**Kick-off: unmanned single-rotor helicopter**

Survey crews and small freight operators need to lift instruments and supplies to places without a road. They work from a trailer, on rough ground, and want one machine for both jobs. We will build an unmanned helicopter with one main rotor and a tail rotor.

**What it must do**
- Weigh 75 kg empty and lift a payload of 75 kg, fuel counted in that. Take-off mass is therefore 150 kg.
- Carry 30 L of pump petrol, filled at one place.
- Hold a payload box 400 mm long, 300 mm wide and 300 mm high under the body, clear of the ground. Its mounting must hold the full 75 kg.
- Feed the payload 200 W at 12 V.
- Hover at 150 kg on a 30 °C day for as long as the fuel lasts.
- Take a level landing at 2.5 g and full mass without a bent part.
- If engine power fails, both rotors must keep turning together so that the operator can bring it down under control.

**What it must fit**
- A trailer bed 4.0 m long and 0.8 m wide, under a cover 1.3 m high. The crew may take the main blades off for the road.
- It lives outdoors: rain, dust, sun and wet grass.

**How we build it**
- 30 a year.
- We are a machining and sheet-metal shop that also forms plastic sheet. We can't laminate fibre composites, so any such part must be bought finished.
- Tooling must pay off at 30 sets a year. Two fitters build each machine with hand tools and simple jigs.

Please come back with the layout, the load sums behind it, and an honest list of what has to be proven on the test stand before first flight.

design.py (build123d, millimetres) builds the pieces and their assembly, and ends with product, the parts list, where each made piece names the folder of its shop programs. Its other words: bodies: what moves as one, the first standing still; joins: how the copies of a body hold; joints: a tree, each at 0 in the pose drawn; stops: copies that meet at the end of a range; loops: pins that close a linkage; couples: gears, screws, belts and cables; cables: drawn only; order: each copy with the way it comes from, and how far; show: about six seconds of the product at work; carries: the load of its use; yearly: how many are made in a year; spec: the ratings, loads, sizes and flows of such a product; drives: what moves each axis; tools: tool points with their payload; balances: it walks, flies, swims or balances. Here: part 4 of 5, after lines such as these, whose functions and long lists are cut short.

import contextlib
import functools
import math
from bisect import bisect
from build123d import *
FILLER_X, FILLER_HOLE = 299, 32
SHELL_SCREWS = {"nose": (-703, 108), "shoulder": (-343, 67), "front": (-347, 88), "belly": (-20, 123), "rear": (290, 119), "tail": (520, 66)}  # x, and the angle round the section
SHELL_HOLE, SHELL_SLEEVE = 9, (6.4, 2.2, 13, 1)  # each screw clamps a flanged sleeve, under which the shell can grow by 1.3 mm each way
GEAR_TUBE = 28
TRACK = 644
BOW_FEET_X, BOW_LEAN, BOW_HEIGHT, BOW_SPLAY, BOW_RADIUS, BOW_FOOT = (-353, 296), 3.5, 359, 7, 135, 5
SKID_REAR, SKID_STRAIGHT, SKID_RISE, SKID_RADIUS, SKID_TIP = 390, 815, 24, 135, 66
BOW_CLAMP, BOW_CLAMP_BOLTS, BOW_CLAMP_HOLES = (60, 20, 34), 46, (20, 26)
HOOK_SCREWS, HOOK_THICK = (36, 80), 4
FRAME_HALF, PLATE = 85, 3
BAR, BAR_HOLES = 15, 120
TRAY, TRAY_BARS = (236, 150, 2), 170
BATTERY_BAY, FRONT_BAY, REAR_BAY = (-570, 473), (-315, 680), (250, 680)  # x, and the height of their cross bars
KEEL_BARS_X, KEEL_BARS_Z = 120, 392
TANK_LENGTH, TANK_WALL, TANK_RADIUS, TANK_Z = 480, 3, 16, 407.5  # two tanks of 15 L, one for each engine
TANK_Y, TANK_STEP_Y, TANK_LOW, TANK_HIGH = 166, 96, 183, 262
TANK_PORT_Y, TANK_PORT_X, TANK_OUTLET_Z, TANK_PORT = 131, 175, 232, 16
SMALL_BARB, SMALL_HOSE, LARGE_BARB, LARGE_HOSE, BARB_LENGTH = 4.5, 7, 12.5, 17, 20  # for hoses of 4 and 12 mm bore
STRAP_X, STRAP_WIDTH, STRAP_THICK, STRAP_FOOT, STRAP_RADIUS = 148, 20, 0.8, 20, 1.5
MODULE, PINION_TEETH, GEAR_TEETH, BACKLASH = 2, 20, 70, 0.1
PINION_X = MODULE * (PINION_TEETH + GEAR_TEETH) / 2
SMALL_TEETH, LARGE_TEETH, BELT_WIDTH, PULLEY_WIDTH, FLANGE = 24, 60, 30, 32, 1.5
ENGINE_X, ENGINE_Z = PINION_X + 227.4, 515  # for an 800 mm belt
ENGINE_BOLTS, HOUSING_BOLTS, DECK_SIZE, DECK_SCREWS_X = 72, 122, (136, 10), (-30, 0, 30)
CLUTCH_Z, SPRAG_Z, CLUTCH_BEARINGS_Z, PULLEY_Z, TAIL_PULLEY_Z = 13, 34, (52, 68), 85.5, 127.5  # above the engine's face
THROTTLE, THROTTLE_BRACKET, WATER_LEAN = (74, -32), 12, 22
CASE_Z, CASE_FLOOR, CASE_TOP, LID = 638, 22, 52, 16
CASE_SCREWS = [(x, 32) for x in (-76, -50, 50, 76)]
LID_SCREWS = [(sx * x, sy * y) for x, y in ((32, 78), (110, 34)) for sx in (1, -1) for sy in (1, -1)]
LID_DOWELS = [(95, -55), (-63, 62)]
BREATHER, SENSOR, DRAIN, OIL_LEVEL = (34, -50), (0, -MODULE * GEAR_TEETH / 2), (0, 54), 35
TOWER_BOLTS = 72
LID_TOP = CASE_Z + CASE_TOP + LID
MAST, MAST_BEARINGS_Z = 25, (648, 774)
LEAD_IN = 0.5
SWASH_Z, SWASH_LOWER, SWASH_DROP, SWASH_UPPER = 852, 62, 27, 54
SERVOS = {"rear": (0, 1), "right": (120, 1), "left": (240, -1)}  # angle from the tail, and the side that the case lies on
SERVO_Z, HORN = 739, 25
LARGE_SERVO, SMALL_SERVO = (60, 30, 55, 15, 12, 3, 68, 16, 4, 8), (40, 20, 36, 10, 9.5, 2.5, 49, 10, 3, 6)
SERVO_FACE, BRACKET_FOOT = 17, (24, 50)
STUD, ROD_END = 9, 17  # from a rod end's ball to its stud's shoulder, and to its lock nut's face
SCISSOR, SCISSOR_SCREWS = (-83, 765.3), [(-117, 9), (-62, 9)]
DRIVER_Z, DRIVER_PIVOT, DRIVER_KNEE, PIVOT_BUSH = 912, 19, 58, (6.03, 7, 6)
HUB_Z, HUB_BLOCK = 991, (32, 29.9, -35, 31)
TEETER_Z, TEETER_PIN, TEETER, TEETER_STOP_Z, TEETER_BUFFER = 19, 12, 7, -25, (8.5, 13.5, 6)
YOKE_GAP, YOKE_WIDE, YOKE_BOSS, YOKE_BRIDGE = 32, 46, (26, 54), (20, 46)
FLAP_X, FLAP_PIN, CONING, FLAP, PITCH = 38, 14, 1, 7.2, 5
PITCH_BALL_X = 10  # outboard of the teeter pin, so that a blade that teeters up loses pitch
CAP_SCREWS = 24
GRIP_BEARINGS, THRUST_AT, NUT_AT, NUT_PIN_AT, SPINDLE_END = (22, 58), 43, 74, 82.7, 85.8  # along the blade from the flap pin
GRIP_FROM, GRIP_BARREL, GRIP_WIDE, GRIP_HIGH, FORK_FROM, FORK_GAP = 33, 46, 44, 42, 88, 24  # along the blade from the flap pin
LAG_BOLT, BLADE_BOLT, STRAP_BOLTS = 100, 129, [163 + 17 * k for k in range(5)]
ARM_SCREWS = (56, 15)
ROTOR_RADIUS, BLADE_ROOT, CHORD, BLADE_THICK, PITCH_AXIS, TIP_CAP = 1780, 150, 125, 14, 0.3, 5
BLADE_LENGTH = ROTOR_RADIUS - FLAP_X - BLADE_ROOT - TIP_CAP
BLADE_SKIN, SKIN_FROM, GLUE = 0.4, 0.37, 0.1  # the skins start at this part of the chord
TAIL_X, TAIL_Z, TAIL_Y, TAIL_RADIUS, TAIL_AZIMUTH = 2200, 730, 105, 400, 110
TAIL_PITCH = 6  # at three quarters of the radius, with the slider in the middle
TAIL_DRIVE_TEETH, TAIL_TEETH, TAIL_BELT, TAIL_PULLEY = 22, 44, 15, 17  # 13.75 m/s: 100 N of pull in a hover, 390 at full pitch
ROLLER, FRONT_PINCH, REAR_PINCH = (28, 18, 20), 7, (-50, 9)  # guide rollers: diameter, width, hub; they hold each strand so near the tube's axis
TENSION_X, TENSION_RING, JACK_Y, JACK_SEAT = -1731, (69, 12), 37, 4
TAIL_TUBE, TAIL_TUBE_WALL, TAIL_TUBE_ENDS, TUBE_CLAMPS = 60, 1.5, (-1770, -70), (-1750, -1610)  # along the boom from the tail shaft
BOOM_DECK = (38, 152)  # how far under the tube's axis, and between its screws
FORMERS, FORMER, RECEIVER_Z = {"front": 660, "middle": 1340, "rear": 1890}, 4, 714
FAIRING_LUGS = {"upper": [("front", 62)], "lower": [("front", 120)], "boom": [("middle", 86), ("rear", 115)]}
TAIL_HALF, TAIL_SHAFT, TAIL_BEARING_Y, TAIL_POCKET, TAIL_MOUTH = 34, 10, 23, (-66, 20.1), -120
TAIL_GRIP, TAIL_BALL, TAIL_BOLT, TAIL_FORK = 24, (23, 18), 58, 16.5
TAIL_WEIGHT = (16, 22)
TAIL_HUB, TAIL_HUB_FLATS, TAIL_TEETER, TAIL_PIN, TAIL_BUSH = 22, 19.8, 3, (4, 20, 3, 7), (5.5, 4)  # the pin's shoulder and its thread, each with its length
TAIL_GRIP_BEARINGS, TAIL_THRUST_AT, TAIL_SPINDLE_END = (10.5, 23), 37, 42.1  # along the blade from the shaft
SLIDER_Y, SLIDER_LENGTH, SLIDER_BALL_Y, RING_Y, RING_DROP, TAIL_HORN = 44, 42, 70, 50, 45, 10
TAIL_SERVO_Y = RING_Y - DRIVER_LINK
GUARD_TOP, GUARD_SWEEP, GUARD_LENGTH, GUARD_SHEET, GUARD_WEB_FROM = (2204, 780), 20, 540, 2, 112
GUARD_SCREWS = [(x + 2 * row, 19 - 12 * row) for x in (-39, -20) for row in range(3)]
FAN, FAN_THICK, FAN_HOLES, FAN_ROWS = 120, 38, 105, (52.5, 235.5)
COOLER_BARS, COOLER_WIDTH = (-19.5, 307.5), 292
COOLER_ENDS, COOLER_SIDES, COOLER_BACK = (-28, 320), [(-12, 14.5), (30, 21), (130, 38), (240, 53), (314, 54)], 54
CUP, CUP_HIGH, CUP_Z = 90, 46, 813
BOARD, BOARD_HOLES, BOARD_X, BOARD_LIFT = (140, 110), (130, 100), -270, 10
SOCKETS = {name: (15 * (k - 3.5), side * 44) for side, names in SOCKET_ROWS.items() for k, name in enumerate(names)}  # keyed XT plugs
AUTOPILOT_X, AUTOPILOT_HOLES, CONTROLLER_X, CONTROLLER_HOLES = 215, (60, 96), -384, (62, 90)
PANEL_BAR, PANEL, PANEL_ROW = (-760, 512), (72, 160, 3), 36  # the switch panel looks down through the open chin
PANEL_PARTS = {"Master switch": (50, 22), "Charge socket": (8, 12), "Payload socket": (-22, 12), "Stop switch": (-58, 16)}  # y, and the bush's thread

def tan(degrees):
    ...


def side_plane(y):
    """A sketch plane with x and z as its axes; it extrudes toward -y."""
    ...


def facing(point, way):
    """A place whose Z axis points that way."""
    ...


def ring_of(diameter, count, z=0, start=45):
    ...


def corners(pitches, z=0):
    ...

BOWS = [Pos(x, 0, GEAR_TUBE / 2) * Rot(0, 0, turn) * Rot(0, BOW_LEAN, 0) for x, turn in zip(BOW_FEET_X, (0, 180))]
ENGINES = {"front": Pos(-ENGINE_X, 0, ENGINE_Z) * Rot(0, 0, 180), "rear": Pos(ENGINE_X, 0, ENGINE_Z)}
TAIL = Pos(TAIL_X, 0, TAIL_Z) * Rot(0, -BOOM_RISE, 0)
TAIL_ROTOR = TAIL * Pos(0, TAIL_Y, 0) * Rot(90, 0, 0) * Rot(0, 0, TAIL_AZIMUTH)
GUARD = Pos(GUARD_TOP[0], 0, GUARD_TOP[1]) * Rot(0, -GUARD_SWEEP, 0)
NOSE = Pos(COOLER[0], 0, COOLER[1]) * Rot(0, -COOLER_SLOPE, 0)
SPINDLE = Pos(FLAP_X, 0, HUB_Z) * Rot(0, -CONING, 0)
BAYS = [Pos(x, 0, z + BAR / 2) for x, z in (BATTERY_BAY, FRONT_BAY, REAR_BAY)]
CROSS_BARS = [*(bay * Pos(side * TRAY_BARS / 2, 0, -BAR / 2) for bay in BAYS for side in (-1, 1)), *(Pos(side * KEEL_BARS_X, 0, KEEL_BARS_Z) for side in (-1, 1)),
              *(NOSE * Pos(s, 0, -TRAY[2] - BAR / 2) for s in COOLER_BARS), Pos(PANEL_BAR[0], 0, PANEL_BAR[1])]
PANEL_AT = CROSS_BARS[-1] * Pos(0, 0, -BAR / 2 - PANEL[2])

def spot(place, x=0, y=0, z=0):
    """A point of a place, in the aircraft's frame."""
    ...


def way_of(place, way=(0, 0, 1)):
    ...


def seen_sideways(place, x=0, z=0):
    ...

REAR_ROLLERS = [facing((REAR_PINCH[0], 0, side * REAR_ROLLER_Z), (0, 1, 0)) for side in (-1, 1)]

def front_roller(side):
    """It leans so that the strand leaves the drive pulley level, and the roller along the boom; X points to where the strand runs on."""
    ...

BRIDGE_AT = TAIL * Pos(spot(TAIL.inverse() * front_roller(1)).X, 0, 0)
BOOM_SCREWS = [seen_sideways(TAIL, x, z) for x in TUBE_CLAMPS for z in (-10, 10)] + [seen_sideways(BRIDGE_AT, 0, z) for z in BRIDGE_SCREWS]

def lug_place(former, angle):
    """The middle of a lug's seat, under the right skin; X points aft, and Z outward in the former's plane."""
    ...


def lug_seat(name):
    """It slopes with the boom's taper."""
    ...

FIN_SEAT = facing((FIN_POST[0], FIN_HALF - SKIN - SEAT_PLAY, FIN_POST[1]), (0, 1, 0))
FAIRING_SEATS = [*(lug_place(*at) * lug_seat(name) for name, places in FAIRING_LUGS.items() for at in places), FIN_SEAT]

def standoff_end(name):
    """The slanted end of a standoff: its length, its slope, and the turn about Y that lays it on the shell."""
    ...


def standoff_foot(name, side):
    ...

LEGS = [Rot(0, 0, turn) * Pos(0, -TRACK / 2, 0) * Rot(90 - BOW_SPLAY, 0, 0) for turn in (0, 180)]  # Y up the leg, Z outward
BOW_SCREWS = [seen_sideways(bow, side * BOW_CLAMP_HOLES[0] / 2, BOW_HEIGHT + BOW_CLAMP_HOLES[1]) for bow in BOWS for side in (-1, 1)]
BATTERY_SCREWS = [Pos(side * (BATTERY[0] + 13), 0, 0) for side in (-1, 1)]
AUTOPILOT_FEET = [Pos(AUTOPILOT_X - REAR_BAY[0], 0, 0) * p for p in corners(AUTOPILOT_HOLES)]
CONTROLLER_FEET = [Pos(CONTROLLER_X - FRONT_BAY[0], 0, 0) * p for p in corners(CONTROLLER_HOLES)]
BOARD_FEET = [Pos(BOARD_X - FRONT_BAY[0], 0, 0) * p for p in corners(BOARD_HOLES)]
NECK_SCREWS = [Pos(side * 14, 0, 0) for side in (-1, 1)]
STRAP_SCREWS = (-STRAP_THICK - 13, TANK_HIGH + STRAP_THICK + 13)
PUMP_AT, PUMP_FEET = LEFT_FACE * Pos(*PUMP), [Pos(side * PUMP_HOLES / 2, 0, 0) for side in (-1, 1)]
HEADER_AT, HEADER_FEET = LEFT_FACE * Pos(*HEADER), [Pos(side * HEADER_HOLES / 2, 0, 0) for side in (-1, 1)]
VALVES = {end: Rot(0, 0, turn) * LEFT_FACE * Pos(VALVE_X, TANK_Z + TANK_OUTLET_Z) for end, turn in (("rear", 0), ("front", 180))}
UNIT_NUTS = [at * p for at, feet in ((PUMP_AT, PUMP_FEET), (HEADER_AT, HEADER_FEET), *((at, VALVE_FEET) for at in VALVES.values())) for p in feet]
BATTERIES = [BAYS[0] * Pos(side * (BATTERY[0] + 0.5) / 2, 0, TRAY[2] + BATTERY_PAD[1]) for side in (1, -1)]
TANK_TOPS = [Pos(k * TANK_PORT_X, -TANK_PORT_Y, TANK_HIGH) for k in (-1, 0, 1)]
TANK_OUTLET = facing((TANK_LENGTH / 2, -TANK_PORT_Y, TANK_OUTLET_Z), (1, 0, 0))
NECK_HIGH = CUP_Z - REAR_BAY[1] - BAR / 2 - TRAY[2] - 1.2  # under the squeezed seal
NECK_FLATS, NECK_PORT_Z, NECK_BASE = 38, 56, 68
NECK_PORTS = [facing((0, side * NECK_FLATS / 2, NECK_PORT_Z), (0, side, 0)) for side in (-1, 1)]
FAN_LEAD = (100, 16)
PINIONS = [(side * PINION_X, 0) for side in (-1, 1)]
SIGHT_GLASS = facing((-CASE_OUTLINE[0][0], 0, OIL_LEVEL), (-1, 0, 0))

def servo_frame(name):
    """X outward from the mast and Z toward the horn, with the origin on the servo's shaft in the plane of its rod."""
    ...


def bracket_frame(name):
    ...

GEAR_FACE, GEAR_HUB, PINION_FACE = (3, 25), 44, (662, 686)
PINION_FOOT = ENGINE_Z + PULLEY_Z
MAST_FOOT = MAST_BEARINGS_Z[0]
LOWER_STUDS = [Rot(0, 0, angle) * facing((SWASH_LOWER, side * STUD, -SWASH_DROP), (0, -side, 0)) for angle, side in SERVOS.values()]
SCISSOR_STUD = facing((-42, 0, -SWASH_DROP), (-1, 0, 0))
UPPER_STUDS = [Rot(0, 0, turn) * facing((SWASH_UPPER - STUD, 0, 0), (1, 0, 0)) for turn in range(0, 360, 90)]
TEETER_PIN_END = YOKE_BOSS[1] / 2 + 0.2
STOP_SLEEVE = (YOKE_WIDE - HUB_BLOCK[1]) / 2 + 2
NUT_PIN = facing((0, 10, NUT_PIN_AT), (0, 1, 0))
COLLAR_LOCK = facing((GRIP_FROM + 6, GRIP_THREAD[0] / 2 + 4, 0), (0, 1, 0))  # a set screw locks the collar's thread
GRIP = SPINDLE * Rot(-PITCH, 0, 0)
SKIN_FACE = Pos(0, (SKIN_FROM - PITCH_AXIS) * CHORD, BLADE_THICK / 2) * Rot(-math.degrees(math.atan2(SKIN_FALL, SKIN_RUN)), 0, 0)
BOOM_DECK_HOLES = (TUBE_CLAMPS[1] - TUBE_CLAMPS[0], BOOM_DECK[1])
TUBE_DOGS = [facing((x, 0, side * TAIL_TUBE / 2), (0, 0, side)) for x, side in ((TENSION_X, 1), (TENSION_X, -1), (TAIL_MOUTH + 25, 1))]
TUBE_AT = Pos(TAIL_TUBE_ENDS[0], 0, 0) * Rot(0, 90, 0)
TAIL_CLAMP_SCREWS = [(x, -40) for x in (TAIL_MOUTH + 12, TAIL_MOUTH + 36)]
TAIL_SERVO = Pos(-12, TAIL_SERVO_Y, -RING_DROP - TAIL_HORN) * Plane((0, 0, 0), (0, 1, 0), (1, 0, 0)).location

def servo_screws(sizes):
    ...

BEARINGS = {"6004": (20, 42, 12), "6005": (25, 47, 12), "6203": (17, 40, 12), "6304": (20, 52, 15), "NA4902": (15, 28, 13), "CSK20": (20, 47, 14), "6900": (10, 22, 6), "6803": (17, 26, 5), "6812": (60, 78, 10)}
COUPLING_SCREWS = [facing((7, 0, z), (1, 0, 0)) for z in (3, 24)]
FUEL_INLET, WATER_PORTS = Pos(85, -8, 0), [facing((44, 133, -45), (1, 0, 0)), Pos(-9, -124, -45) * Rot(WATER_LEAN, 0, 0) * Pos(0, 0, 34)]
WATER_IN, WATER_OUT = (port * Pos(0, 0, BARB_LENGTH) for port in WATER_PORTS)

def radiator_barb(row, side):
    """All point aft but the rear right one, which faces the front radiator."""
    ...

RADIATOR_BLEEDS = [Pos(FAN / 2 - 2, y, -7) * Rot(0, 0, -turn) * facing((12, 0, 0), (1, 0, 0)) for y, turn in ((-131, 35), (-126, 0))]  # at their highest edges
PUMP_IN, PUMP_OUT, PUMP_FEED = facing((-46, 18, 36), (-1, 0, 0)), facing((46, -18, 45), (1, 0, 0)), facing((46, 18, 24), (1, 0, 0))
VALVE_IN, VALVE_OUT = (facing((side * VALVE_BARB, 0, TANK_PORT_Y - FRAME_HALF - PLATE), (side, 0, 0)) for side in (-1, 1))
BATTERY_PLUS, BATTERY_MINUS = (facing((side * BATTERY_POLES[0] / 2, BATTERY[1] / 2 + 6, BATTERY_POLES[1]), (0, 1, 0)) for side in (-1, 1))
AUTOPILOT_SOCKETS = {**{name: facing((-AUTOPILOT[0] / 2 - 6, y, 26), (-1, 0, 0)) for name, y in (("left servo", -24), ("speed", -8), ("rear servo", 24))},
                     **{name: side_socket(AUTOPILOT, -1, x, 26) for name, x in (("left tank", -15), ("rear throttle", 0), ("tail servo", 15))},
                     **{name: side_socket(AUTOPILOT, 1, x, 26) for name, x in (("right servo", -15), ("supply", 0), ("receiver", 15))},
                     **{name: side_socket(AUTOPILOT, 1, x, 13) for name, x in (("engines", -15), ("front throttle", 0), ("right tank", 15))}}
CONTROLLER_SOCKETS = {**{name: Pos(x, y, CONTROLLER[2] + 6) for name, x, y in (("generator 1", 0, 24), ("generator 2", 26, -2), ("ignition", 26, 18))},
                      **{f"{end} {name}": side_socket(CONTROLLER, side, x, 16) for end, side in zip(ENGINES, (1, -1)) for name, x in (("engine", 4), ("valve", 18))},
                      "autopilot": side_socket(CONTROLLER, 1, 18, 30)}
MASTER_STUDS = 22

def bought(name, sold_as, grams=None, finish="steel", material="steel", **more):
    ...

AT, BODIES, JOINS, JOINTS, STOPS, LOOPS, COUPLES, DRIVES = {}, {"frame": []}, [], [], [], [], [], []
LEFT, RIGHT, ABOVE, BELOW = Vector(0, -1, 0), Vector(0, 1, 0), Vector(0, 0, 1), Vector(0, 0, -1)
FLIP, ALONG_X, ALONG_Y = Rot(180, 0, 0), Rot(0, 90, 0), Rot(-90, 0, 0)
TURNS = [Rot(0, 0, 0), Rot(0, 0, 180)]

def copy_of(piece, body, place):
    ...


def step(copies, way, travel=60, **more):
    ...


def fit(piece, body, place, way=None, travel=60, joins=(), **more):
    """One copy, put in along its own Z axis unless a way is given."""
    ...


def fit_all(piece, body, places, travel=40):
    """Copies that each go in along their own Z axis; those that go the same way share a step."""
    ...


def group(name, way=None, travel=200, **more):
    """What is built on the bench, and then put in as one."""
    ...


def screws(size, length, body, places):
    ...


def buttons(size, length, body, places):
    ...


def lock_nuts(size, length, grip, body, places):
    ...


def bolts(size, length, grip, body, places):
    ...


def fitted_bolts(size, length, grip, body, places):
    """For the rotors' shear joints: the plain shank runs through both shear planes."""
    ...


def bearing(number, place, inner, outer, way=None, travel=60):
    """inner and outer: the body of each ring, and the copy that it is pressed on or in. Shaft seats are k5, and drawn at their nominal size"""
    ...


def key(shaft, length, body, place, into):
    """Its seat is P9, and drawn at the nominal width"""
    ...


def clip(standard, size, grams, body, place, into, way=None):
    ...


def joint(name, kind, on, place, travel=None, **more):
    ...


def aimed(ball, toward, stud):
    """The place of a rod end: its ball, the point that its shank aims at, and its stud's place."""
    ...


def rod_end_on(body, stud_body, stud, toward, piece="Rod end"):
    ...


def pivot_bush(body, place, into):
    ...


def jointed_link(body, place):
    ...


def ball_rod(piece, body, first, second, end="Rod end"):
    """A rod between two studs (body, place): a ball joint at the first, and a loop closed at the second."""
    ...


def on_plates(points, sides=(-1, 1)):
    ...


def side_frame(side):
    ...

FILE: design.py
def gearbox():
    floor, top = CASE_Z + CASE_FLOOR, CASE_Z + CASE_TOP
    case = fit("Gear case", "frame", Pos(0, 0, CASE_Z))
    joint("main rotor", "hinge", "frame", Pos(0, 0, MAST_BEARINGS_Z[1]) * FLIP)
    shafts = {end: Pos(x, y, 0) * Rot(0, 0, 180 / PINION_TEETH) for end, (x, y) in zip(ENGINES, PINIONS)}
    for k, (end, at) in enumerate(shafts.items(), 1):
        bearing("6203", at * Pos(0, 0, floor - 12), (f"{end} pinion", f"Pinion-{k}"), ("frame", case))
    with group("mast", ABOVE):  # gear and bearings are pressed on at the bench; the whole is lowered into the warm case
        mast = fit("Mast", "main rotor", Pos(0, 0, MAST_FOOT))
        key(MAST, 36, "main rotor", Pos(0, 0, floor + GEAR_HUB / 2), mast)
        gear = fit("Main gear", "main rotor", Pos(0, 0, floor), BELOW, joins=[(mast, "press")])
        bearing("6005", Pos(0, 0, MAST_FOOT), ("main rotor", mast), ("frame", case), BELOW)
        bearing("6005", Pos(0, 0, MAST_BEARINGS_Z[1]), ("main rotor", mast), ("frame", "Mast tower-1"), travel=260)
    for end, at in shafts.items():
        body = f"{end} pinion"
        pinion = fit("Pinion", body, at * Pos(0, 0, PINION_FOOT), travel=110)
        bearing("6203", at * Pos(0, 0, top), (body, pinion), ("frame", "Gear lid-1"))
        fit("Shaft seal", "frame", at * Pos(0, 0, CASE_Z), BELOW, joins=[(case, "press")])
        joint(body, "hinge", "frame", at * Pos(0, 0, floor))
        COUPLES.append({"follows": body, "drive": "main rotor", "ratio": GEAR_TEETH / PINION_TEETH, "between": [pinion, gear]})
    for p in LID_DOWELS:
        fit("Dowel", "frame", Pos(*p, top - 8), joins=[(case, "press")])
    fit("Gear lid", "frame", Pos(0, 0, top), travel=350)  # on flange sealant
    screws(5, 20, "frame", [Pos(*p, LID_TOP - 6) for p in LID_SCREWS])
    with group("tower", ABOVE, 340):
        tower = fit("Mast tower", "frame", Pos(0, 0, LID_TOP))
        fit("Mast seal", "frame", Pos(0, 0, MAST_BEARINGS_Z[1] + 13), BELOW, 100, [(tower, "press")])
    screws(5, 20, "frame", ring_of(TOWER_BOLTS, 6, LID_TOP + 7, 30))
    fit("Breather", "frame", Pos(*BREATHER, LID_TOP))
    fit("Speed sensor", "frame", Pos(*SENSOR, LID_TOP))
    fit("Drain plug", "frame", Pos(*DRAIN, CASE_Z) * FLIP)
    fit("Sight glass", "frame", Pos(0, 0, CASE_Z) * SIGHT_GLASS)
    for k, (end, at) in enumerate(shafts.items(), 1):
        body, foot = f"{end} pinion", at * Pos(0, 0, PINION_FOOT)
        key(15, 25, body, foot * Pos(0, 0, PULLEY_WIDTH / 2), f"Pinion-{k}")
        fit("Pinion pulley", body, foot, BELOW)
        fit("End washer", body, foot * FLIP)
        buttons(5, 12, body, [foot * FLIP * Pos(0, 0, 2)])

def power_unit(end, k):
    at, crank, shaft, freewheel = ENGINES[end], f"{end} crank", f"{end} clutch shaft", f"{end} freewheel"

    def level(z):
        return at * Pos(0, 0, z)
    fit("Engine deck", "frame", at)
    spindle = at * facing((THROTTLE[0], 0, THROTTLE[1]), LEFT)
    step([copy_of("Engine", "frame", at), copy_of("Crankshaft", crank, at), copy_of("Throttle spindle", f"{end} throttle", spindle)], BELOW)
    screws(6, 20, "frame", [at * p for p in ring_of(ENGINE_BOLTS, 4, 6.5)])
    fit("Clutch", crank, level(CLUTCH_Z))
    fit("Crank washer", crank, level(CLUTCH_Z + 11))
    buttons(8, 20, crank, [level(CLUTCH_Z + 13)])
    with group(f"{end} clutch", ABOVE):
        bell, axle = fit("Clutch housing", "frame", at), f"Clutch shaft-{k}"
        for z, way, number, spacer in zip(CLUTCH_BEARINGS_Z, (BELOW, ABOVE), ("6004", "6304"), ("Clutch spacer", "Shim ring")):
            bearing(number, level(z), (shaft, axle), ("frame", bell), way)
            fit(spacer, shaft, level(z + BEARINGS[number][2]))
        with group(f"{end} drum", BELOW):
            drum = fit("Clutch drum", freewheel, at)
            lining = fit("Clutch lining", freewheel, level(CLUTCH_Z - 0.5), BELOW, joins=[(drum, "glue")])  # hot-cured brake adhesive
            rings = [copy_of(f"Sprag bearing {ring} ring", body, level(SPRAG_Z)) for ring, body in (("inner", shaft), ("outer", freewheel))]
            step(rings, ABOVE)
            JOINS.extend([[rings[0], axle, "press"], [rings[1], drum, "press"]])
            fit("Clutch shaft", shaft, at, BELOW, 140)
            fit("Clutch spacer", shaft, level(SPRAG_Z + 14), travel=110)
        fit("Engine pulley flange", shaft, level(PULLEY_Z - FLANGE), travel=70)
        key(20, 25, shaft, level(PULLEY_Z + PULLEY_WIDTH / 2), axle)
        fit("Engine pulley", shaft, level(PULLEY_Z), travel=70)
        fit("Engine pulley flange", shaft, level(PULLEY_Z + PULLEY_WIDTH))
        fit("Slotted nut", shaft, level(PULLEY_Z + PULLEY_WIDTH + FLANGE))
    screws(5, 16, "frame", [at * p for p in ring_of(HOUSING_BOLTS, 4, 16)])
    if end == "rear":
        fit("Tail drive flange", shaft, level(TAIL_PULLEY_Z - FLANGE))
        key(12, 14, shaft, level(TAIL_PULLEY_Z + TAIL_PULLEY / 2), axle)
        fit("Tail drive pulley", shaft, level(TAIL_PULLEY_Z))
        fit("Tail drive flange", shaft, level(TAIL_PULLEY_Z + TAIL_PULLEY))
        fit("End washer", shaft, level(TAIL_PULLEY_Z + TAIL_PULLEY + FLANGE))
        buttons(5, 12, shaft, [level(TAIL_PULLEY_Z + TAIL_PULLEY + FLANGE + 2)])
    joint(shaft, "hinge", "frame", level(CLUTCH_BEARINGS_Z[1]))
    joint(freewheel, "hinge", shaft, level(SPRAG_Z + 7))  # it overruns by 4,100 rpm at most: under 3,400 the clutch is open, and the drum runs with the shaft
    joint(crank, "hinge", "frame", at)
    joint(f"{end} throttle", "hinge", "frame", spindle * Pos(0, 0, 20), [0, 75])
    COUPLES.append({"follows": shaft, "drive": f"{end} pinion", "between": [f"Engine pulley-{k}", f"Pinion pulley-{k}"], "belt": f"Main belt-{k}"})
    # The crank drives: its shoes swing out onto the lining with speed, and the sprag lets the shaft run on when the engine stops
    COUPLES.append({"follows": crank, "drive": shaft, "ratio": 1, "between": [f"Clutch-{k}", lining], "friction": True})


def throttle_servo(end):
    body, seat = f"{end} throttle", ENGINES[end] * side_plane(-FRAME_HALF - PLATE).location
    face = ENGINES[end] * Plane((THROTTLE[0], SMALL_SERVO[4] - FRAME_HALF - PLATE - THROTTLE_BRACKET, THROTTLE[1]), (0, 0, -1), (0, 1, 0)).location
    coupling = face * Pos(0, 0, 0.5) * Rot(0, 0, 180)
    with group(f"{end} throttle servo", way_of(seat), 45):
        unit = [copy_of("Small servo", "frame", face), copy_of("Throttle servo shaft", body, face)]
        step(unit, None)
        fit("Throttle coupling", body, coupling)
        fit("Set screw, thread lock", body, coupling * COUPLING_SCREWS[0], travel=6)
        fit("Throttle bracket", "frame", seat, way_of(face))
        screws(3, 12, "frame", [face * p * Pos(0, 0, -SMALL_SERVO[5]) * FLIP for p in servo_screws(SMALL_SERVO)])
    screws(5, 25, "frame", [seat * Pos(x, DECK_SIZE[1] / 2, THROTTLE_BRACKET) for x in DECK_SCREWS_X[1:]])
    fit("Set screw, thread lock", body, coupling * COUPLING_SCREWS[1], travel=6)
    DRIVES.append({"joint": body, "by": unit, "rated": 1.2, "peak": 3.2, "speed": 920})


def landing_gear():
    with group("landing gear", BELOW):
        skids = [fit("Skid", "frame", Pos(0, side * TRACK / 2, GEAR_TUBE / 2)) for side in (-1, 1)]
        for piece, place in zip(("Front bow", "Bow"), BOWS):
            fit(piece, "frame", place, joins=[(skid, "weld") for skid in skids])  # TIG fillets
        for skid, place in zip(skids, AT["Skid"]):
            tip = Pos(SKID_REAR - SKID_STRAIGHT, 0, SKID_RADIUS) * Rot(0, SKID_RISE, 0) * Pos(-SKID_TIP, 0, -SKID_RADIUS) * Rot(0, -90, 0)
            for end in (tip, Pos(SKID_REAR, 0, 0) * ALONG_X):
                fit("Skid plug", "frame", place * end, joins=[(skid, "glue")])
        for leg, turn in zip(LEGS, (Pos(), Pos(0, 0, HOOK_THICK) * Rot(0, 180, 0))):
            fit("Hook", "frame", BOWS[0] * leg * Pos(0, 0, GEAR_TUBE / 2) * turn, way_of(BOWS[0] * leg))
            bolts(5, 40, GEAR_TUBE + HOOK_THICK, "frame", [BOWS[0] * leg * Pos(0, high, GEAR_TUBE / 2 + HOOK_THICK) for high in HOOK_SCREWS])
    for bow, tube in zip(BOWS, ("Front bow-1", "Bow-1")):
        for side in (-1, 1):
            at = bow * Pos(0, side * (FRAME_HALF - BOW_CLAMP[1] / 2), BOW_HEIGHT)
            fit("Bow cap", "frame", at, -way_of(at), joins=[(tube, "clamp")])
            screws(6, 30, "frame", [at * Pos(k * BOW_CLAMP_BOLTS / 2, 0, -19) * FLIP for k in (-1, 1)])


def frame():
    with group("right side"):
        side_frame(1)
    with group("gearbox", LEFT):
        gearbox()
    for k, end in enumerate(ENGINES, 1):
        with group(f"{end} power unit", LEFT):
            power_unit(end, k)
    saddles = [bow * Pos(0, side * (FRAME_HALF - BOW_CLAMP[1] / 2), BOW_HEIGHT) for bow in BOWS for side in (-1, 1)]
    for piece, places in (("Cross bar", CROSS_BARS[2:]), ("Tube clamp", [TAIL * Pos(x, 0, 0) for x in TUBE_CLAMPS]), ("Roller bridge", [BRIDGE_AT])):
        step([copy_of(piece, "frame", place) for place in places], LEFT)
    for side in (1, -1):
        if side < 0:
            with group("left side", LEFT):
                side_frame(-1)
        step([copy_of("Bow saddle", "frame", place) for place in saddles if spot(place).Y * side > 0], BELOW)
        screws(6, 16, "frame", on_plates([(x, CASE_Z + z) for x, z in CASE_SCREWS] + BOW_SCREWS, [side]))
        screws(5, 16, "frame", on_plates([seen_sideways(bar) for bar in CROSS_BARS[2:]] + BOOM_SCREWS
                                         + [seen_sideways(at, x, DECK_SIZE[1] / 2) for at in ENGINES.values() for x in DECK_SCREWS_X[:3 if way_of(at, RIGHT).Y * side > 0 else 1]], [side]))
    for end, turn in zip(ENGINES, (180, 0)):
        fit("Main belt", "frame", Rot(0, 0, turn) * Pos(PINION_X, 0, PINION_FOOT + (PULLEY_WIDTH - BELT_WIDTH) / 2), in_place="threaded")
        throttle_servo(end)


def tail_grip(k, blade):
    body, out, name = f"tail pitch {k}", way_of(blade, (1, 0, 0)), f"Tail grip-{k}"

    def level(x):
        return blade * Pos(x, 0, 0) * ALONG_X
    with group(f"tail grip {k}", out, 40):
        fit("Tail grip", body, blade)
        for x in TAIL_GRIP_BEARINGS[::-1]:  # their seals face away from each other
            fit("Tail needle bush", body, level(x), -out, joins=[(name, "press")])
    races = [copy_of("Tail thrust bearing housing race", body, level(TAIL_THRUST_AT)), copy_of("Tail thrust bearing shaft race", "tail teeter", level(TAIL_THRUST_AT + 2.6))]
    step(races, out)
    JOINS.extend([[races[0], name, "press"], [races[1], "Tail hub-1", "press"]])
    fit("Tail washer", "tail teeter", level(TAIL_SPINDLE_END))
    buttons(5, 10, "tail teeter", [level(TAIL_SPINDLE_END + 1.5)])
    by_teeter = round(TAIL_TEETER * TAIL_BALL[0] / TAIL_BALL[1])  # the slider gives -10 to 22 degrees, and teeter so much more each way
    joint(body, "hinge", "tail teeter", blade * Pos(23, 0, 0) * Rot(0, -90, 0), [-10 - by_teeter - TAIL_PITCH, 22 + by_teeter - TAIL_PITCH])


TAIL_LINK = TAIL_Y - SLIDER_BALL_Y
TAIL_STUDS = [facing((TAIL_BALL[0], -TAIL_BALL[1], z), LEFT) for z in (TAIL_LINK, 0)]


def guide_roller(place, way):
    body = f"guide roller {len(AT.get('Guide roller', [])) + 1}"
    step([copy_of("Guide roller hub", "frame", place), copy_of("Guide roller", body, place)], way, 30)
    joint(body, "hinge", "frame", place)


def tail_unit():
    def level(y):
        return TAIL_ROTOR * FLIP * Pos(0, 0, y - TAIL_Y)
    aft = way_of(TAIL, (1, 0, 0))
    case = fit("Tail housing", "frame", TAIL, aft, 70)
    fit("Dog screw, thread lock", "frame", TAIL * TUBE_DOGS[2], travel=12)
    screws(5, 20, "frame", [TAIL * facing((x, -10, z), LEFT) for x, z in TAIL_CLAMP_SCREWS])
    with group("tail pulley", aft, 70):
        fit("Tail pulley", "tail rotor", level(-TAIL_PULLEY / 2))
        fit_all("Tail pulley flange", "tail rotor", [level(TAIL_PULLEY / 2), level(-TAIL_PULLEY / 2) * FLIP])
    fit("Tail belt", "frame", Pos(), in_place="threaded")  # through the tube, left strand uppermost, and round the loose pulley, before the shaft closes the fork
    for side in (-1, 1):
        guide_roller(front_roller(side), way_of(front_roller(side)))
        screws(6, 30, "frame", [front_roller(side) * Pos(0, 0, ROLLER[2] / 2)])
    for side, place in zip((-1, 1), (TAIL * roller for roller in REAR_ROLLERS)):
        guide_roller(place, way_of(TAIL) * side)
        for over in (Pos(), FLIP):
            fit("Roller spacer", "frame", place * over * Pos(0, 0, ROLLER[2] / 2), way_of(TAIL) * side, 30)
        fit("Roller pin", "frame", place * Pos(0, 0, -30), travel=70, joins=[(case, "press")])
    servo = TAIL * TAIL_SERVO
    unit = [copy_of("Small servo", "frame", servo), copy_of("Tail servo horn", "tail servo", servo * Rot(0, 0, 90))]
    step(unit, aft)
    screws(3, 12, "frame", [servo * p for p in servo_screws(SMALL_SERVO)])
    with group("tail shaft", RIGHT, 80):
        shaft = fit("Tail shaft", "tail rotor", level(0))
        bearing("6900", level(TAIL_BEARING_Y), ("tail rotor", shaft), ("frame", case), LEFT, 70)
        fit("Tail shaft spacer", "tail rotor", level(TAIL_PULLEY / 2 + FLANGE), LEFT, 70)
        key(TAIL_SHAFT, 14, "tail rotor", level(0), shaft)
    fit("Tail shaft spacer", "tail rotor", level(-TAIL_PULLEY / 2 - FLANGE) * FLIP)
    bearing("6900", level(-TAIL_BEARING_Y) * FLIP, ("tail rotor", shaft), ("frame", case))
    fit("Tail washer", "tail rotor", level(-TAIL_BEARING_Y - 6) * FLIP)
    buttons(5, 10, "tail rotor", [level(-TAIL_BEARING_Y - 7.5) * FLIP])
    fit("Tail guard", "frame", GUARD, -way_of(GUARD), 150)
    buttons(4, 12, "frame", [TAIL * facing((x, side * (TAIL_HALF + GUARD_SHEET), z), (0, side, 0)) for side in (-1, 1) for x, z in GUARD_SCREWS])
    key(TAIL_SHAFT, 14, "tail rotor", level(SLIDER_Y + 15), shaft)
    with group("tail slider", RIGHT, 80):
        slider = fit("Pitch slider", "tail slider", level(SLIDER_Y))
        ring = fit("Pitch ring", "tail pitch ring", TAIL * Plane((0, RING_Y, 0), (0, 0, -1), (0, 1, 0)).location, LEFT)
        bearing("6803", level(RING_Y - 2.5), ("tail slider", slider), ("tail pitch ring", ring), LEFT)
        clip(471, 17, 0.8, "tail slider", level(RING_Y - 2.5) * FLIP, slider)
        clip(472, 26, 1.4, "tail pitch ring", level(RING_Y - 2.5) * FLIP, ring)
    pivot, stud = TAIL * Pos(0, TAIL_SERVO_Y, -RING_DROP), TAIL * Pos(0, RING_Y, STUD - RING_DROP) * FLIP
    with group("tail link", path=[list(way_of(TAIL) * -11), list(RIGHT * 140)]):
        jointed_link("tail link", pivot * Plane((0, 0, 0), (0, 1, 0), (1, 0, 0)).location)
        rod_end_on("tail link", "tail pitch ring", stud, spot(pivot))
    fit("Shoulder screw, thread lock", "tail servo", pivot * Pos(4, 0, 0) * ALONG_X, travel=20)
    joint("tail rotor", "hinge", "frame", level(0))
    joint("tail slider", "slide", "tail rotor", level(SLIDER_Y + 15), [-5, 5])
    joint("tail pitch ring", "hinge", "tail slider", level(RING_Y))
    joint("tail servo", "hinge", "frame", servo, [-30, 30])
    joint("tail link", "hinge", "tail servo", pivot * ALONG_X)
    LOOPS.append({"between": ["tail link", "tail pitch ring"], "at": list(spot(stud, z=STUD)), "axis": list(way_of(stud)), "type": "ball"})
    DRIVES.append({"joint": "tail servo", "by": unit, "rated": 1.2, "peak": 3.2, "speed": 920})
    COUPLES.append({"follows": "tail rotor", "drive": "rear clutch shaft", "ratio": TAIL_DRIVE_TEETH / TAIL_TEETH, "between": ["Tail pulley-1", "Tail drive pulley-1"], "belt": "Tail belt-1"})


def tail_head():
    grips = [TAIL_ROTOR * turn for turn in TURNS]
    pin = TAIL_ROTOR * ALONG_Y
    joint("tail teeter", "hinge", "tail rotor", pin, [-TAIL_TEETER, TAIL_TEETER], holds_by="load")
    with group("tail head", RIGHT, 40):
        hub = fit("Tail hub", "tail teeter", TAIL_ROTOR * ALONG_X)
        for side in (Pos(), FLIP):
            fit("Tail teeter bush", "tail teeter", pin * side * Pos(0, 0, TAIL_HUB_FLATS / 2 - LEAD_IN - TAIL_BUSH[1]), travel=12, joins=[(hub, "press")])
        for k, blade in enumerate(grips, 1):
            tail_grip(k, blade)
    STOPS.extend({"joint": "tail teeter", "at": angle, "between": [hub, "Tail shaft-1"]} for angle in (-TAIL_TEETER, TAIL_TEETER))
    fit("Tail teeter pin", "tail rotor", pin * Pos(0, 0, TAIL_PIN[1] / 2), travel=30)
    fit("Washer M3", "tail rotor", pin * FLIP * Pos(0, 0, TAIL_PIN[1] / 2), travel=10)
    lock_nuts(TAIL_PIN[2], TAIL_PIN[3], 0.5, "tail rotor", [pin * Pos(0, 0, -TAIL_PIN[1] / 2)])
    for k, blade in enumerate(grips, 1):
        body, (a, b) = f"tail pitch link {k}", (blade * stud for stud in TAIL_STUDS)
        step([copy_of("Ball link", body, aimed(spot(a), spot(b), a)), copy_of("Ball link stud", "tail slider", a), copy_of("Ball link stud", f"tail pitch {k}", b)], way_of(a), 10)
        joint(body, "ball", "tail slider", facing(spot(a), spot(b) - spot(a)))
        LOOPS.append({"between": [body, f"tail pitch {k}"], "at": list(spot(b)), "axis": list(RIGHT), "type": "ball"})


def tail():
    aft = way_of(TAIL, (1, 0, 0))
    fit("Tension ring", "frame", TAIL * Pos(TENSION_X, 0, 0), travel=90)
    fit_all("Jack screw, thread lock", "frame", [TAIL * Pos(TUBE_CLAMPS[0] + 7 - JACK_SEAT + 25, side * JACK_Y, 0) * ALONG_X for side in (-1, 1)], 30)
    tube = fit("Tail tube", "frame", TAIL * TUBE_AT, travel=200, joins=[(f"Tube clamp-{k}", "clamp") for k in (1, 2)] + [("Tail housing-1", "clamp")])
    fit_all("Dog screw, thread lock", "frame", [TAIL * dog for dog in TUBE_DOGS[:2]], 12)
    deck = TAIL * Pos(sum(TUBE_CLAMPS) / 2, 0, -BOOM_DECK[0]) * FLIP
    fit("Boom deck", "frame", deck, aft, 200)
    screws(5, 12, "frame", [deck * p for p in corners(BOOM_DECK_HOLES, TRAY[2])])
    for name, x in FORMERS.items():  # only the front one is bonded to the tube: the others slide on it as the fairing grows with heat
        with group(f"{name} former", aft, TAIL_X - x):
            bulkhead = fit(f"{name.title()} former", "frame", Plane.YZ.offset(x).location, joins=[(tube, "glue")] * (name == "front"))
            for kind, at in ((kind, lug_place(*at)) for kind, places in FAIRING_LUGS.items() for at in places if at[0] == name):
                nut_block = fit(f"{kind.title()} lug", "frame", at, Vector(1, 0, 0), 10, [(bulkhead, "glue")])  # epoxy
                fit("Threaded insert", "frame", at * lug_seat(kind), travel=12, joins=[(nut_block, "press")])  # set in hot
    fit("Satellite receiver", "frame", Plane.YZ.offset(FORMERS["front"]).location * Pos(0, RECEIVER_Z, 0) * FLIP, ABOVE, joins=[("Front former-1", "glue")])
    tail_unit()
    screws(5, 20, "frame", [TAIL * facing((x, -10, 42.5), LEFT) for x in TUBE_CLAMPS])


def scissor(name, on, pivot, ring, stud):
    """An arm and a link: they let a ring of the swashplate rise and tilt, but not turn."""
    arm, link, knee, across = f"{name} arm", f"{name} link", pivot * Pos(DRIVER_KNEE - DRIVER_PIVOT, 0, 0), way_of(pivot, RIGHT)
    with group(link, way_of(stud), 20):
        jointed_link(link, Plane(spot(knee), spot(stud, z=STUD) - spot(knee), across).location)
        rod_end_on(link, ring, stud, spot(knee))
    with group(arm, across, 30):
        pivot_bush(arm, pivot * Pos(0, 21, 0) * ALONG_Y, fit("Driver arm", arm, pivot))
    fit("Shoulder screw, thread lock", on, pivot * Pos(0, 25, 0) * ALONG_Y, travel=20)
    fit("Shoulder screw, thread lock", arm, knee * Pos(0, -4, 0) * Rot(90, 0, 0), travel=20)
    joint(arm, "hinge", on, pivot * Pos(0, 21, 0) * ALONG_Y)
    joint(link, "hinge", arm, knee * ALONG_Y)
    LOOPS.append({"between": [link, ring], "at": list(spot(stud, z=STUD)), "axis": list(way_of(stud)), "type": "ball"})


def swashplate():
    centre = Pos(0, 0, SWASH_Z)
    with group("swashplate", ABOVE, 220):
        lower, upper = fit("Lower swash ring", "swash tilt", centre), "Upper swash ring-1"
        fit("Swash ball seat", "swash tilt", centre * FLIP, ABOVE, joins=[(lower, "press")])
        fit("Swash ball", "collective", centre)
        fit("Swash ball seat", "swash tilt", centre, joins=[(lower, "press")])
        clip(472, 47, 6, "swash tilt", centre * Pos(0, 0, 9), lower)
        with group("upper ring", ABOVE, 40):
            fit("Upper swash ring", "swash ring", centre)
            bearing("6812", centre * Pos(0, 0, -15), ("swash tilt", lower), ("swash ring", upper), BELOW)
            clip(472, 78, 20, "swash ring", centre * Pos(0, 0, -15) * FLIP, upper)
        clip(471, 60, 13, "swash tilt", centre * Pos(0, 0, -5), lower)
    joint("collective", "slide", "frame", centre, [-12.5, 12.5])
    joint("swash tilt", "ball", "collective", centre, {"tilt": [-11.5, 11.5], "lean": [-11.5, 11.5]})  # the autopilot uses 8 degrees
    joint("swash ring", "hinge", "swash tilt", centre * Pos(0, 0, -10))
    fit("Scissor post", "frame", Pos(0, 0, LID_TOP))
    screws(5, 16, "frame", [Pos(*p, LID_TOP + 8) for p in SCISSOR_SCREWS])
    scissor("fixed scissor", "frame", Pos(SCISSOR[0], 0, SCISSOR[1]), "swash tilt", centre * SCISSOR_STUD)
    for name, (_, side) in SERVOS.items():
        foot, face = bracket_frame(name), servo_frame(name) * Pos(0, 0, -SERVO_FACE)
        case, body = face * Rot(0, 0, 90 * side), f"{name} servo"
        fit("Servo bracket", "frame", foot, way_of(face, (1, 0, 0)))
        screws(5, 16, "frame", [foot * Pos(k * BRACKET_FOOT[0] / 2, BRACKET_FOOT[1], 7) for k in (-1, 1)])
        unit = [copy_of("Swash servo", "frame", case), copy_of("Swash servo horn", body, face * Rot(0, 0, 180))]
        step(unit, way_of(face), 45)
        screws(4, 12, "frame", [case * p for p in servo_screws(LARGE_SERVO)])
        joint(body, "hinge", "frame", face if side < 0 else face * FLIP, [-45, 45])
        DRIVES.append({"joint": body, "by": unit, "rated": 4, "peak": 10, "speed": 500})
    for name, stud in zip(SERVOS, LOWER_STUDS):
        with group(f"{name} push rod", way_of(stud), 9):
            ball_rod("Push rod", f"{name} push rod", (f"{name} servo", servo_frame(name) * Pos(-HORN, 0, -STUD)), ("swash tilt", centre * stud))


def grip(k, turn):
    flap, body, spindle, at = f"flap {k}", f"pitch {k}", turn * SPINDLE, turn * GRIP

    def level(x):
        return spindle * Pos(x, 0, 0) * ALONG_X
    axle, out = fit("Spindle", flap, level(0)), way_of(level(0))
    for side in (ALONG_Y, Rot(90, 0, 0)):
        fit("Flap bush", flap, spindle * side * Pos(0, 0, YOKE_GAP / 2 - 15.3), joins=[(axle, "press")])
    with group(f"grip collar {k}", out, 70):
        collar = fit("Grip collar", body, at * ALONG_X)
        fit("Needle bush", body, level(GRIP_BEARINGS[0]), -out, joins=[(collar, "press")])
    step([copy_of("Thrust bearing housing race", body, level(THRUST_AT)), copy_of("Thrust bearing shaft race", flap, level(THRUST_AT + 2.8))], out)
    fit("Grip spacer", flap, level(THRUST_AT + 10))
    bearing("NA4902", level(GRIP_BEARINGS[1]), (flap, axle), (body, None))  # the grip slides over it, and unscrews for greasing
    fit("Spindle washer", flap, level(GRIP_BEARINGS[1] + 13))
    fit("Spindle nut", flap, level(NUT_AT))
    fit("Nut pin", flap, level(0) * NUT_PIN, travel=25, joins=[(axle, "press")])
    fit("Blade grip", body, at, out)
    fit("Set screw, thread lock", body, at * COLLAR_LOCK, travel=10)
    joint(flap, "hinge", "teeter", spindle * Rot(90, 0, 0), [0, FLAP], holds_by="load")
    STOPS.extend({"joint": flap, "at": angle, "between": [axle, "Hub yoke-1"]} for angle in (0, FLAP))
    joint(body, "hinge", flap, level(50) * FLIP, [-11 - PITCH, 21 - PITCH])  # collective -3 to 13 degrees, and 8 of cyclic each way


def rotor_head():
    centre, hub = Pos(0, 0, SWASH_Z), Pos(0, 0, HUB_Z)

    def sides(y, z):
        return [turn * hub * facing((0, -y, z), LEFT) for turn in TURNS]
    fit("Driver collar", "main rotor", Pos(0, 0, DRIVER_Z), travel=130, joins=[("Mast-1", "clamp")])
    fit("Dog screw, thread lock", "main rotor", facing((0, -MAST / 2, DRIVER_Z), LEFT), travel=12)  # it sets the collar's height and the cyclic's phase
    screws(3, 12, "main rotor", [facing((-7, 23.5, DRIVER_Z), (-1, 0, 0))])
    for k, turn in enumerate(TURNS, 1):
        scissor(f"driver {k}", "main rotor", turn * Pos(DRIVER_PIVOT, 0, DRIVER_Z), "swash ring", turn * centre * UPPER_STUDS[0])
    fit("Hub block", "main rotor", hub, travel=80)
    joint("teeter", "hinge", "main rotor", sides(0, TEETER_Z)[0], [-TEETER, TEETER], holds_by="load")
    with group("head", ABOVE, 80):
        yoke = fit("Hub yoke", "teeter", hub)
        for place in sides(YOKE_GAP / 2, TEETER_Z):
            fit("Teeter bush", "teeter", place, -way_of(place), 13, [(yoke, "press")])
        for k, turn in enumerate(TURNS, 1):
            with group(f"grip {k}", BELOW, 70):
                grip(k, turn)
            fit("Flap pin", "teeter", turn * hub * Pos(FLAP_X, -22.5, 0) * ALONG_Y)
        caps = [turn * hub * side_plane(-YOKE_WIDE / 2).location * Pos(side * FLAP_X, 0, 0) for turn in TURNS for side in (-1, 1)]
        fit_all("Pin cap", "teeter", caps)
        buttons(3, 8, "teeter", [cap * Pos(side * CAP_SCREWS / 2, 0, 2) for cap in caps for side in (-1, 1)])
    fit("Teeter pin", "main rotor", sides(0, TEETER_Z)[0])
    fit_all("End washer", "main rotor", sides(TEETER_PIN_END, TEETER_Z))
    buttons(5, 10, "main rotor", sides(TEETER_PIN_END + 2, TEETER_Z))
    for k, place in enumerate(sides(HUB_BLOCK[1] / 2, TEETER_STOP_Z), 1):
        with group(f"teeter stop {k}", way_of(place), 20):
            sleeve = fit("Stop sleeve", "main rotor", place)
            buffer = fit("Teeter buffer", "main rotor", place * Pos(0, 0, 1.5), -way_of(place), 12, [(sleeve, "glue")])
    STOPS.extend({"joint": "teeter", "at": angle, "between": [yoke, buffer]} for angle in (-TEETER, TEETER))
    bolts(6, 60, HUB_BLOCK[1] + 2 * STOP_SLEEVE, "main rotor", sides(HUB_BLOCK[1] / 2 + STOP_SLEEVE, TEETER_STOP_Z)[:1])
    for k, turn in enumerate(TURNS, 1):
        body, at = f"pitch {k}", turn * GRIP
        with group(f"pitch link {k}", way_of(turn, LEFT), 30):
            ball_rod("Pitch link", f"pitch link {k}", ("swash ring", turn * centre * UPPER_STUDS[3]), (body, at * facing((PITCH_BALL_X - FLAP_X, STUD - SWASH_UPPER, 0), LEFT)), "Fine rod end")
            fit("Pitch arm", body, at, way_of(at, RIGHT), 20)
        screws(4, 12, body, [at * facing((ARM_SCREWS[0], -GRIP_WIDE / 2 - 6, side * ARM_SCREWS[1]), LEFT) for side in (-1, 1)])


def blades():
    for k, turn in enumerate(TURNS, 1):
        body, at = f"pitch {k}", turn * GRIP
        with group(f"blade {k}", way_of(at, (1, 0, 0)), 70):
            blade = fit("Main blade spar", body, at)
            core = fit("Main blade core", body, at, way_of(at, RIGHT), 30, [(blade, "glue")])
            for over in (0, 180):  # the two skins are also bonded to each other along the trailing edge
                fit("Main blade skin", body, at * Pos(BLADE_ROOT + BLADE_LENGTH / 2, 0, 0) * Rot(0, over, 0) * SKIN_FACE * Pos(0, 0, -BLADE_SKIN), joins=[(blade, "glue"), (core, "glue")])
            fit("Tip cap", body, at * Pos(BLADE_ROOT + BLADE_LENGTH, 0, 0), way_of(at, (1, 0, 0)), joins=[(blade, "glue")])
            fit("Root filler", body, at * Pos(0, 0, -BLADE_THICK / 2), way_of(at, (-1, 0, 0)), 120, [(blade, "glue")])
            fit("Root strap", body, at * Pos(0, 0, -FORK_GAP / 2), -way_of(at))
            fit("Root strap", body, at * Pos(0, 0, BLADE_THICK / 2))
            fitted_bolts(6, 35, FORK_GAP, body, [at * Pos(x, 0, FORK_GAP / 2) for x in STRAP_BOLTS])
        fitted_bolts(10, 55, GRIP_HIGH, body, [at * Pos(BLADE_BOLT, 0, GRIP_HIGH / 2)])
        fitted_bolts(6, 52, GRIP_HIGH, body, [at * Pos(LAG_BOLT, 0, GRIP_HIGH / 2)])
        fit("Tail blade", f"tail pitch {k}", TAIL_ROTOR * turn, way_of(TAIL_ROTOR * turn, (1, 0, 0)))
        fit("Tail weight", f"tail pitch {k}", TAIL_ROTOR * turn * Pos(TAIL_BOLT, 0, TAIL_GRIP / 2), way_of(TAIL_ROTOR * turn, (1, 0, 0)), 20)
        fitted_bolts(5, 54, TAIL_GRIP + TAIL_WEIGHT[1], f"tail pitch {k}", [TAIL_ROTOR * turn * FLIP * Pos(TAIL_BOLT, 0, TAIL_GRIP / 2)])

def equipment():
    low, front, rear = (bay * Pos(0, 0, TRAY[2]) for bay in BAYS)
    under = Pos(0, 0, -TRAY[2]) * FLIP
    with group("battery pack", path=[[0, 0, -50], [-8, 0, 0], [0, 0, -150]]):  # four screws let it down, past the air filter, for a change of batteries
        fit_all("Cross bar", "frame", CROSS_BARS[:2])
        shelf = fit("Battery tray", "frame", BAYS[0])
        buttons(5, 12, "frame", [low * p for p in corners((TRAY_BARS, BAR_HOLES))])
        fit("Battery pad", "frame", low, joins=[(shelf, "glue")])
        fit_all("Battery", "frame", BATTERIES)
        fit("Battery strap", "frame", low, travel=120)
        fit("Battery hood", "frame", low, travel=120)
        bolts(5, 12, 2 * STRAP_THICK + TRAY[2], "frame", [low * p * Pos(0, 0, 2 * STRAP_THICK) for p in BATTERY_SCREWS])
    screws(5, 16, "frame", on_plates([seen_sideways(bar) for bar in CROSS_BARS[:2]]))
    with group("power tray", ABOVE):
        fit("Power tray", "frame", BAYS[1])
        fit("Engine controller", "frame", front * Pos(CONTROLLER_X - FRONT_BAY[0], 0, 0))
        bolts(4, 12, 3 + TRAY[2], "frame", [front * p * Pos(0, 0, 3) for p in CONTROLLER_FEET])
        fit_all("Board spacer", "frame", [front * p for p in BOARD_FEET])
        screws(3, 6, "frame", [front * p * under for p in BOARD_FEET])
        fit("Power board", "frame", front * Pos(BOARD_X - FRONT_BAY[0], 0, BOARD_LIFT))
        screws(3, 6, "frame", [front * p * Pos(0, 0, BOARD_LIFT + 1.6) for p in BOARD_FEET])
    with group("avionics tray", ABOVE):
        fit("Avionics tray", "frame", BAYS[2])
        fit_all("Rubber mount", "frame", [rear * p for p in AUTOPILOT_FEET])
        buttons(4, 8, "frame", [rear * p * under for p in AUTOPILOT_FEET])
        neck = rear * Pos(FILLER_X - REAR_BAY[0], 0, 0)
        fit("Filler neck", "frame", neck)
        buttons(5, 10, "frame", [neck * p * under for p in NECK_SCREWS])
        fit_all("Hose barb", "frame", [neck * p for p in NECK_PORTS])
    buttons(5, 12, "frame", [bay * p for bay in (front, rear) for p in corners((TRAY_BARS, BAR_HOLES))])
    fit("Autopilot", "frame", rear * Pos(AUTOPILOT_X - REAR_BAY[0], 0, 15))
    buttons(4, 8, "frame", [rear * p * Pos(0, 0, 18) for p in AUTOPILOT_FEET])
    with group("cooler", way_of(NOSE)):
        cooler = fit("Cooler tray", "frame", NOSE * Pos(0, 0, -TRAY[2]))
        fit("Lead grommet", "frame", AT["Cooler tray"][0] * facing((COOLER_ENDS[1], *FAN_LEAD), (1, 0, 0)), travel=15, joins=[(cooler, "snap")])
        for piece, row in zip(("Radiator", "Rear radiator"), FAN_ROWS):
            fit(piece, "frame", NOSE * Pos(row, 0, -TRAY[2]), -way_of(NOSE))
        for k, at in enumerate([NOSE * Pos(row, side * FAN / 2, 0) for row in FAN_ROWS for side in (-1, 1)], 1):
            step([copy_of("Fan frame", "frame", at), copy_of("Fan impeller", f"radiator fan {k}", at)], way_of(NOSE))
            fit("Fan guard", "frame", at * Pos(0, 0, FAN_THICK))
            screws(4, 50, "frame", [at * p for p in corners((FAN_HOLES, FAN_HOLES), FAN_THICK + 2)])
            joint(f"radiator fan {k}", "hinge", "frame", at * Pos(0, 0, 14))
    buttons(5, 12, "frame", [NOSE * Pos(x, side * BAR_HOLES / 2, 0) for x in COOLER_BARS for side in (-1, 1)])
    with group("switch panel", BELOW):
        fit("Switch panel", "frame", PANEL_AT)
        for (piece, (y, _)), ring in zip(PANEL_PARTS.items(), ("Master switch nut", "Socket nut", "Socket nut", "Switch nut")):
            faces = [PANEL_AT * Pos(PANEL_ROW, y, 0) * FLIP, PANEL_AT * Pos(PANEL_ROW, y, PANEL[2])]
            for name, face in zip((piece, ring), faces[::-1] if piece == "Master switch" else faces):
                fit(name, "frame", face, travel=30)
    buttons(5, 12, "frame", [PANEL_AT * Pos(0, side * BAR_HOLES / 2, 0) * FLIP for side in (-1, 1)])
    keel = Pos(0, 0, KEEL_BARS_Z - BAR / 2) * FLIP
    fit("Payload plate", "frame", keel)
    screws(5, 16, "frame", [keel * p for p in corners((2 * KEEL_BARS_X, BAR_HOLES), 5)])
    for k, side in ((5, -1), (6, 1)):
        fit("Tank pad", "frame", Pos(side * KEEL_BARS_X, 0, KEEL_BARS_Z + BAR / 2), joins=[(f"Cross bar-{k}", "glue")], path=[[0, 0, 20], [0, -200, 0]])
    for k, turn in enumerate(TURNS, 1):
        at, out = turn * Pos(0, 0, TANK_Z), way_of(turn, LEFT)
        tank = fit("Tank", "frame", at, out, 120)
        breather, gauge, filler = sorted((at * port for port in TANK_TOPS), key=lambda port: spot(port).X)
        for piece, port in (("Tank fitting", at * TANK_OUTLET), ("Tank fitting", breather), ("Filler fitting", filler), ("Sender grommet", gauge)):
            fit(piece, "frame", port, travel=20, joins=[(tank, "press")])
        fit("Level sender", "frame", gauge, travel=260, joins=[(f"Sender grommet-{k}", "press")])
        for side in (-1, 1):
            with group(f"tank {k} strap {1 + (side > 0)}", out, 90):
                strap = fit("Tank strap", "frame", at * Pos(side * STRAP_X, 0, 0))
                fit("Strap liner", "frame", at * Pos(side * STRAP_X, 0, 0), Vector(1, 0, 0), 30, [(strap, "glue")])
            buttons(4, 8, "frame", [at * facing((side * STRAP_X, -FRAME_HALF - PLATE - STRAP_THICK, z), LEFT) for z in STRAP_SCREWS])
    for piece, at in (("Coolant pump", PUMP_AT), ("Header tank", HEADER_AT), *(("Fuel valve", at) for at in VALVES.values())):
        fit(piece, "frame", at, travel=110)
    buttons(4, 10, "frame", [p * Pos(0, 0, 3) for p in UNIT_NUTS])
    fit_all("Hose barb", "frame", [at * port for at in ENGINES.values() for port in WATER_PORTS], 15)


def cover_screws(seats):
    fit_all("Shell sleeve", "frame", seats, 10)
    fit_all(bought("Shell screw, nylon patch", "ISO7380 M5x12"), "frame", [seat * Pos(0, 0, SHELL_SLEEVE[1] + SHELL_SLEEVE[3]) for seat in seats], 15)


def covers():
    with group("left fairing", LEFT, 150):
        half = fit("Left fairing", "frame", Pos(), joins=[(f"{name.title()} former-1", "glue") for name in FORMERS])
        post = fit("Fin post", "frame", FIN_SEAT, joins=[(half, "glue")])  # solvent cement
        fit("Threaded insert", "frame", FIN_SEAT, travel=12, joins=[(post, "press")])  # set in hot
    fit("Right fairing", "frame", Pos(), RIGHT, 150)
    cover_screws(FAIRING_SEATS)
    for side, way, sign in (("Left", LEFT, -1), ("Right", RIGHT, 1)):
        fit(f"{side} shell", "frame", Pos(), way, 220)
        cover_screws([standoff_foot(name, sign) * Pos(0, 0, standoff_end(name)[0]) * Rot(0, standoff_end(name)[1], 0) for name in SHELL_SCREWS])
    fit("Filler seal", "frame", AT["Filler neck"][0] * Pos(0, 0, NECK_HIGH))
    cup = fit("Filler cup", "frame", Pos(FILLER_X, 0, CUP_Z))
    fit("Filler plug", "frame", Pos(FILLER_X, 0, CUP_Z + 4), joins=[(cup, "press")])


for stage in (frame, landing_gear, tail, swashplate, rotor_head, equipment, covers, tail_head, blades):
    stage()
DRIVES.insert(0, {"joint": "main rotor", "by": ["Engine-2", "Crankshaft-2"], "rated": 210, "peak": 275, "speed": 5140})  # both engines together, each of them half; only the rear one is named


# ---- Hoses and leads
# Hoses are held on their barbs by ear clips, leads end in keyed plugs, and both are tied to the side plates; clips, plugs and ties are left off
def cable(diameter, finish, *points):
    """Straight runs between points, with bends of over three diameters' radius."""
    points = [Vector(p) for p in points]
    ways = [(b - a).normalized() for a, b in zip(points, points[1:])]
    through = [(points[0], ways[0])]
    for corner, a, b in zip(points[1:], ways, ways[1:]):
        back = 3.2 * diameter * tan(a.get_angle(b) / 2)
        through += [(corner - a * back, a), (corner + b * back, b)]
    return {"d": diameter, "finish": finish, "through": [["frame", list(p), list(way)] for p, way in through + [(points[-1], ways[-1])]]}


def from_board(name, height, y=None, pole=0):
    """Up from a socket of the power board, and across to y."""
    x, across = BOARD_X + SOCKETS[name][0], SOCKETS[name][1] + pole
    return [(x, across, spot(AT["Power board"][0], z=1.6).Z), (x, across, height), *[(x, y, height)] * bool(y)]


def leaving(tip, run):
    """From a barb, straight on."""
    return [spot(tip), spot(tip, z=run)]


def plugged(mouth, run):
    """From the floor of a socket, straight on."""
    return [spot(mouth, z=-3), spot(mouth, z=run)]


def from_autopilot(name, run):
    return plugged(AT["Autopilot"][0] * AUTOPILOT_SOCKETS[name], run)


def from_controller(name, run):
    return plugged(AT["Engine controller"][0] * CONTROLLER_SOCKETS[name], run)


def from_radiator(row, side, run):
    """From a barb, or with side 0 from the bleed nipple."""
    return leaving(NOSE * Pos(FAN_ROWS[row], 0, -TRAY[2]) * (radiator_barb(row, side) if side else RADIATOR_BLEEDS[row]), run)


def over_panel(name, z, x=0, y=0):
    return spot(PANEL_AT, PANEL_ROW + x, PANEL_PARTS[name][0] + y, z)


def fuel_hoses(end, turn):
    """From the floor of a tank through its valve to one carburettor; the weighted felt filter in the tank is left off"""
    outlet, valve = turn * Pos(0, 0, TANK_Z) * TANK_OUTLET, VALVES[end]
    ways = ([spot(outlet, z=-18), spot(outlet, z=-45), spot(turn, 30, -TANK_PORT_Y, TANK_Z + 8)], [spot(outlet, z=16), spot(valve * VALVE_IN)],
            [*leaving(valve * VALVE_OUT, 22), spot(ENGINES[end] * FUEL_INLET, 6, -123, 70), *leaving(ENGINES[end] * FUEL_INLET, 60)[::-1]])
    return [cable(SMALL_HOSE, FUEL_HOSE, *way) for way in ways]


def battery_leads(k):
    """Plus to the master switch and on to the board; minus straight to the board."""
    name, lug, stud = f"battery {k + 1}", 33 + 6 * k, MASTER_STUDS / 2

    def to_board(y, pole, z):
        return [(-444 + 8 * k, y, z), (-420 + 8 * k, y, 742 - 8 * k), *from_board(name, 747 - pole - 8 * k, y, pole)[::-1]]
    return [cable(5, RED_LEAD, *plugged(BATTERIES[k] * BATTERY_PLUS, 18), *(over_panel("Master switch", lug, stud, y) for y in (50, 3))),
            cable(5, RED_LEAD, *(over_panel("Master switch", 39 - 6 * k, -stud, y) for y in (3, 72)), *to_board(122, -3.6, 546 - 7 * k)),
            cable(5, BLACK_LEAD, *plugged(BATTERIES[k] * BATTERY_MINUS, 27), *to_board(109, 3.6, 570 - 16 * k))]


def servo_end(name, along):
    """Into the back of a swash servo."""
    return [spot(servo_frame(name), 0, along * SERVOS[name][1], -SERVO_FACE - LARGE_SERVO[2] - z) for z in (16, 0)]


def throttle_end(end, across, height):
    """Down into a throttle servo."""
    return [spot(ENGINES[end], THROTTLE[0] + across, -116, z) for z in (height - ENGINE_Z, THROTTLE[1] + SMALL_SERVO[3])]


def along_boom(up):
    """Through the formers to the tail servo."""
    return [(360, -62, 722 + 2 * up), (600, -45, 697 + up), *(spot(TAIL, x, y, z + up) for x, y, z in ((-1570, -40, -8), (-66 + up, -40, -8), (-42 + up, -40, -55), (-42 + up, -20, -55)))]


TANK_TOP = TANK_Z + TANK_HIGH
BREATHER_WAY = [(-TANK_PORT_X, TANK_PORT_Y, TANK_TOP + 16), (-TANK_PORT_X, TANK_PORT_Y, 772), (-110, TANK_PORT_Y, 772), (-110, 184, 700), (-110, 192.5, 615), (-110, 192.5, 440), (-110, 170, 350)]
FILLER_Z = spot(AT["Hose barb"][0]).Z
FILLER_WAY = [(FILLER_X, NECK_FLATS / 2 + BARB_LENGTH, FILLER_Z), (FILLER_X, TANK_PORT_Y, FILLER_Z), (TANK_PORT_X, TANK_PORT_Y, FILLER_Z), (TANK_PORT_X, TANK_PORT_Y, TANK_TOP + BARB_LENGTH)]
BLACK_LEAD, RED_LEAD, WATER_HOSE, FUEL_HOSE = "black rubber", "red rubber", "black rubber", "yellow rubber"
CABLES = [
    # Coolant: pump, front engine, rear engine, rear and front radiator, pump; both radiators bleed into the header tank, which feeds the pump
    cable(LARGE_HOSE, WATER_HOSE, *leaving(PUMP_AT * PUMP_OUT, 22), *leaving(ENGINES["front"] * WATER_IN, 22)[::-1]),
    cable(LARGE_HOSE, WATER_HOSE, *leaving(ENGINES["front"] * WATER_OUT, 96), (165, 180, 609), (260, 173, 609), (440, 133, 609), *leaving(ENGINES["rear"] * WATER_IN, 60)[::-1]),
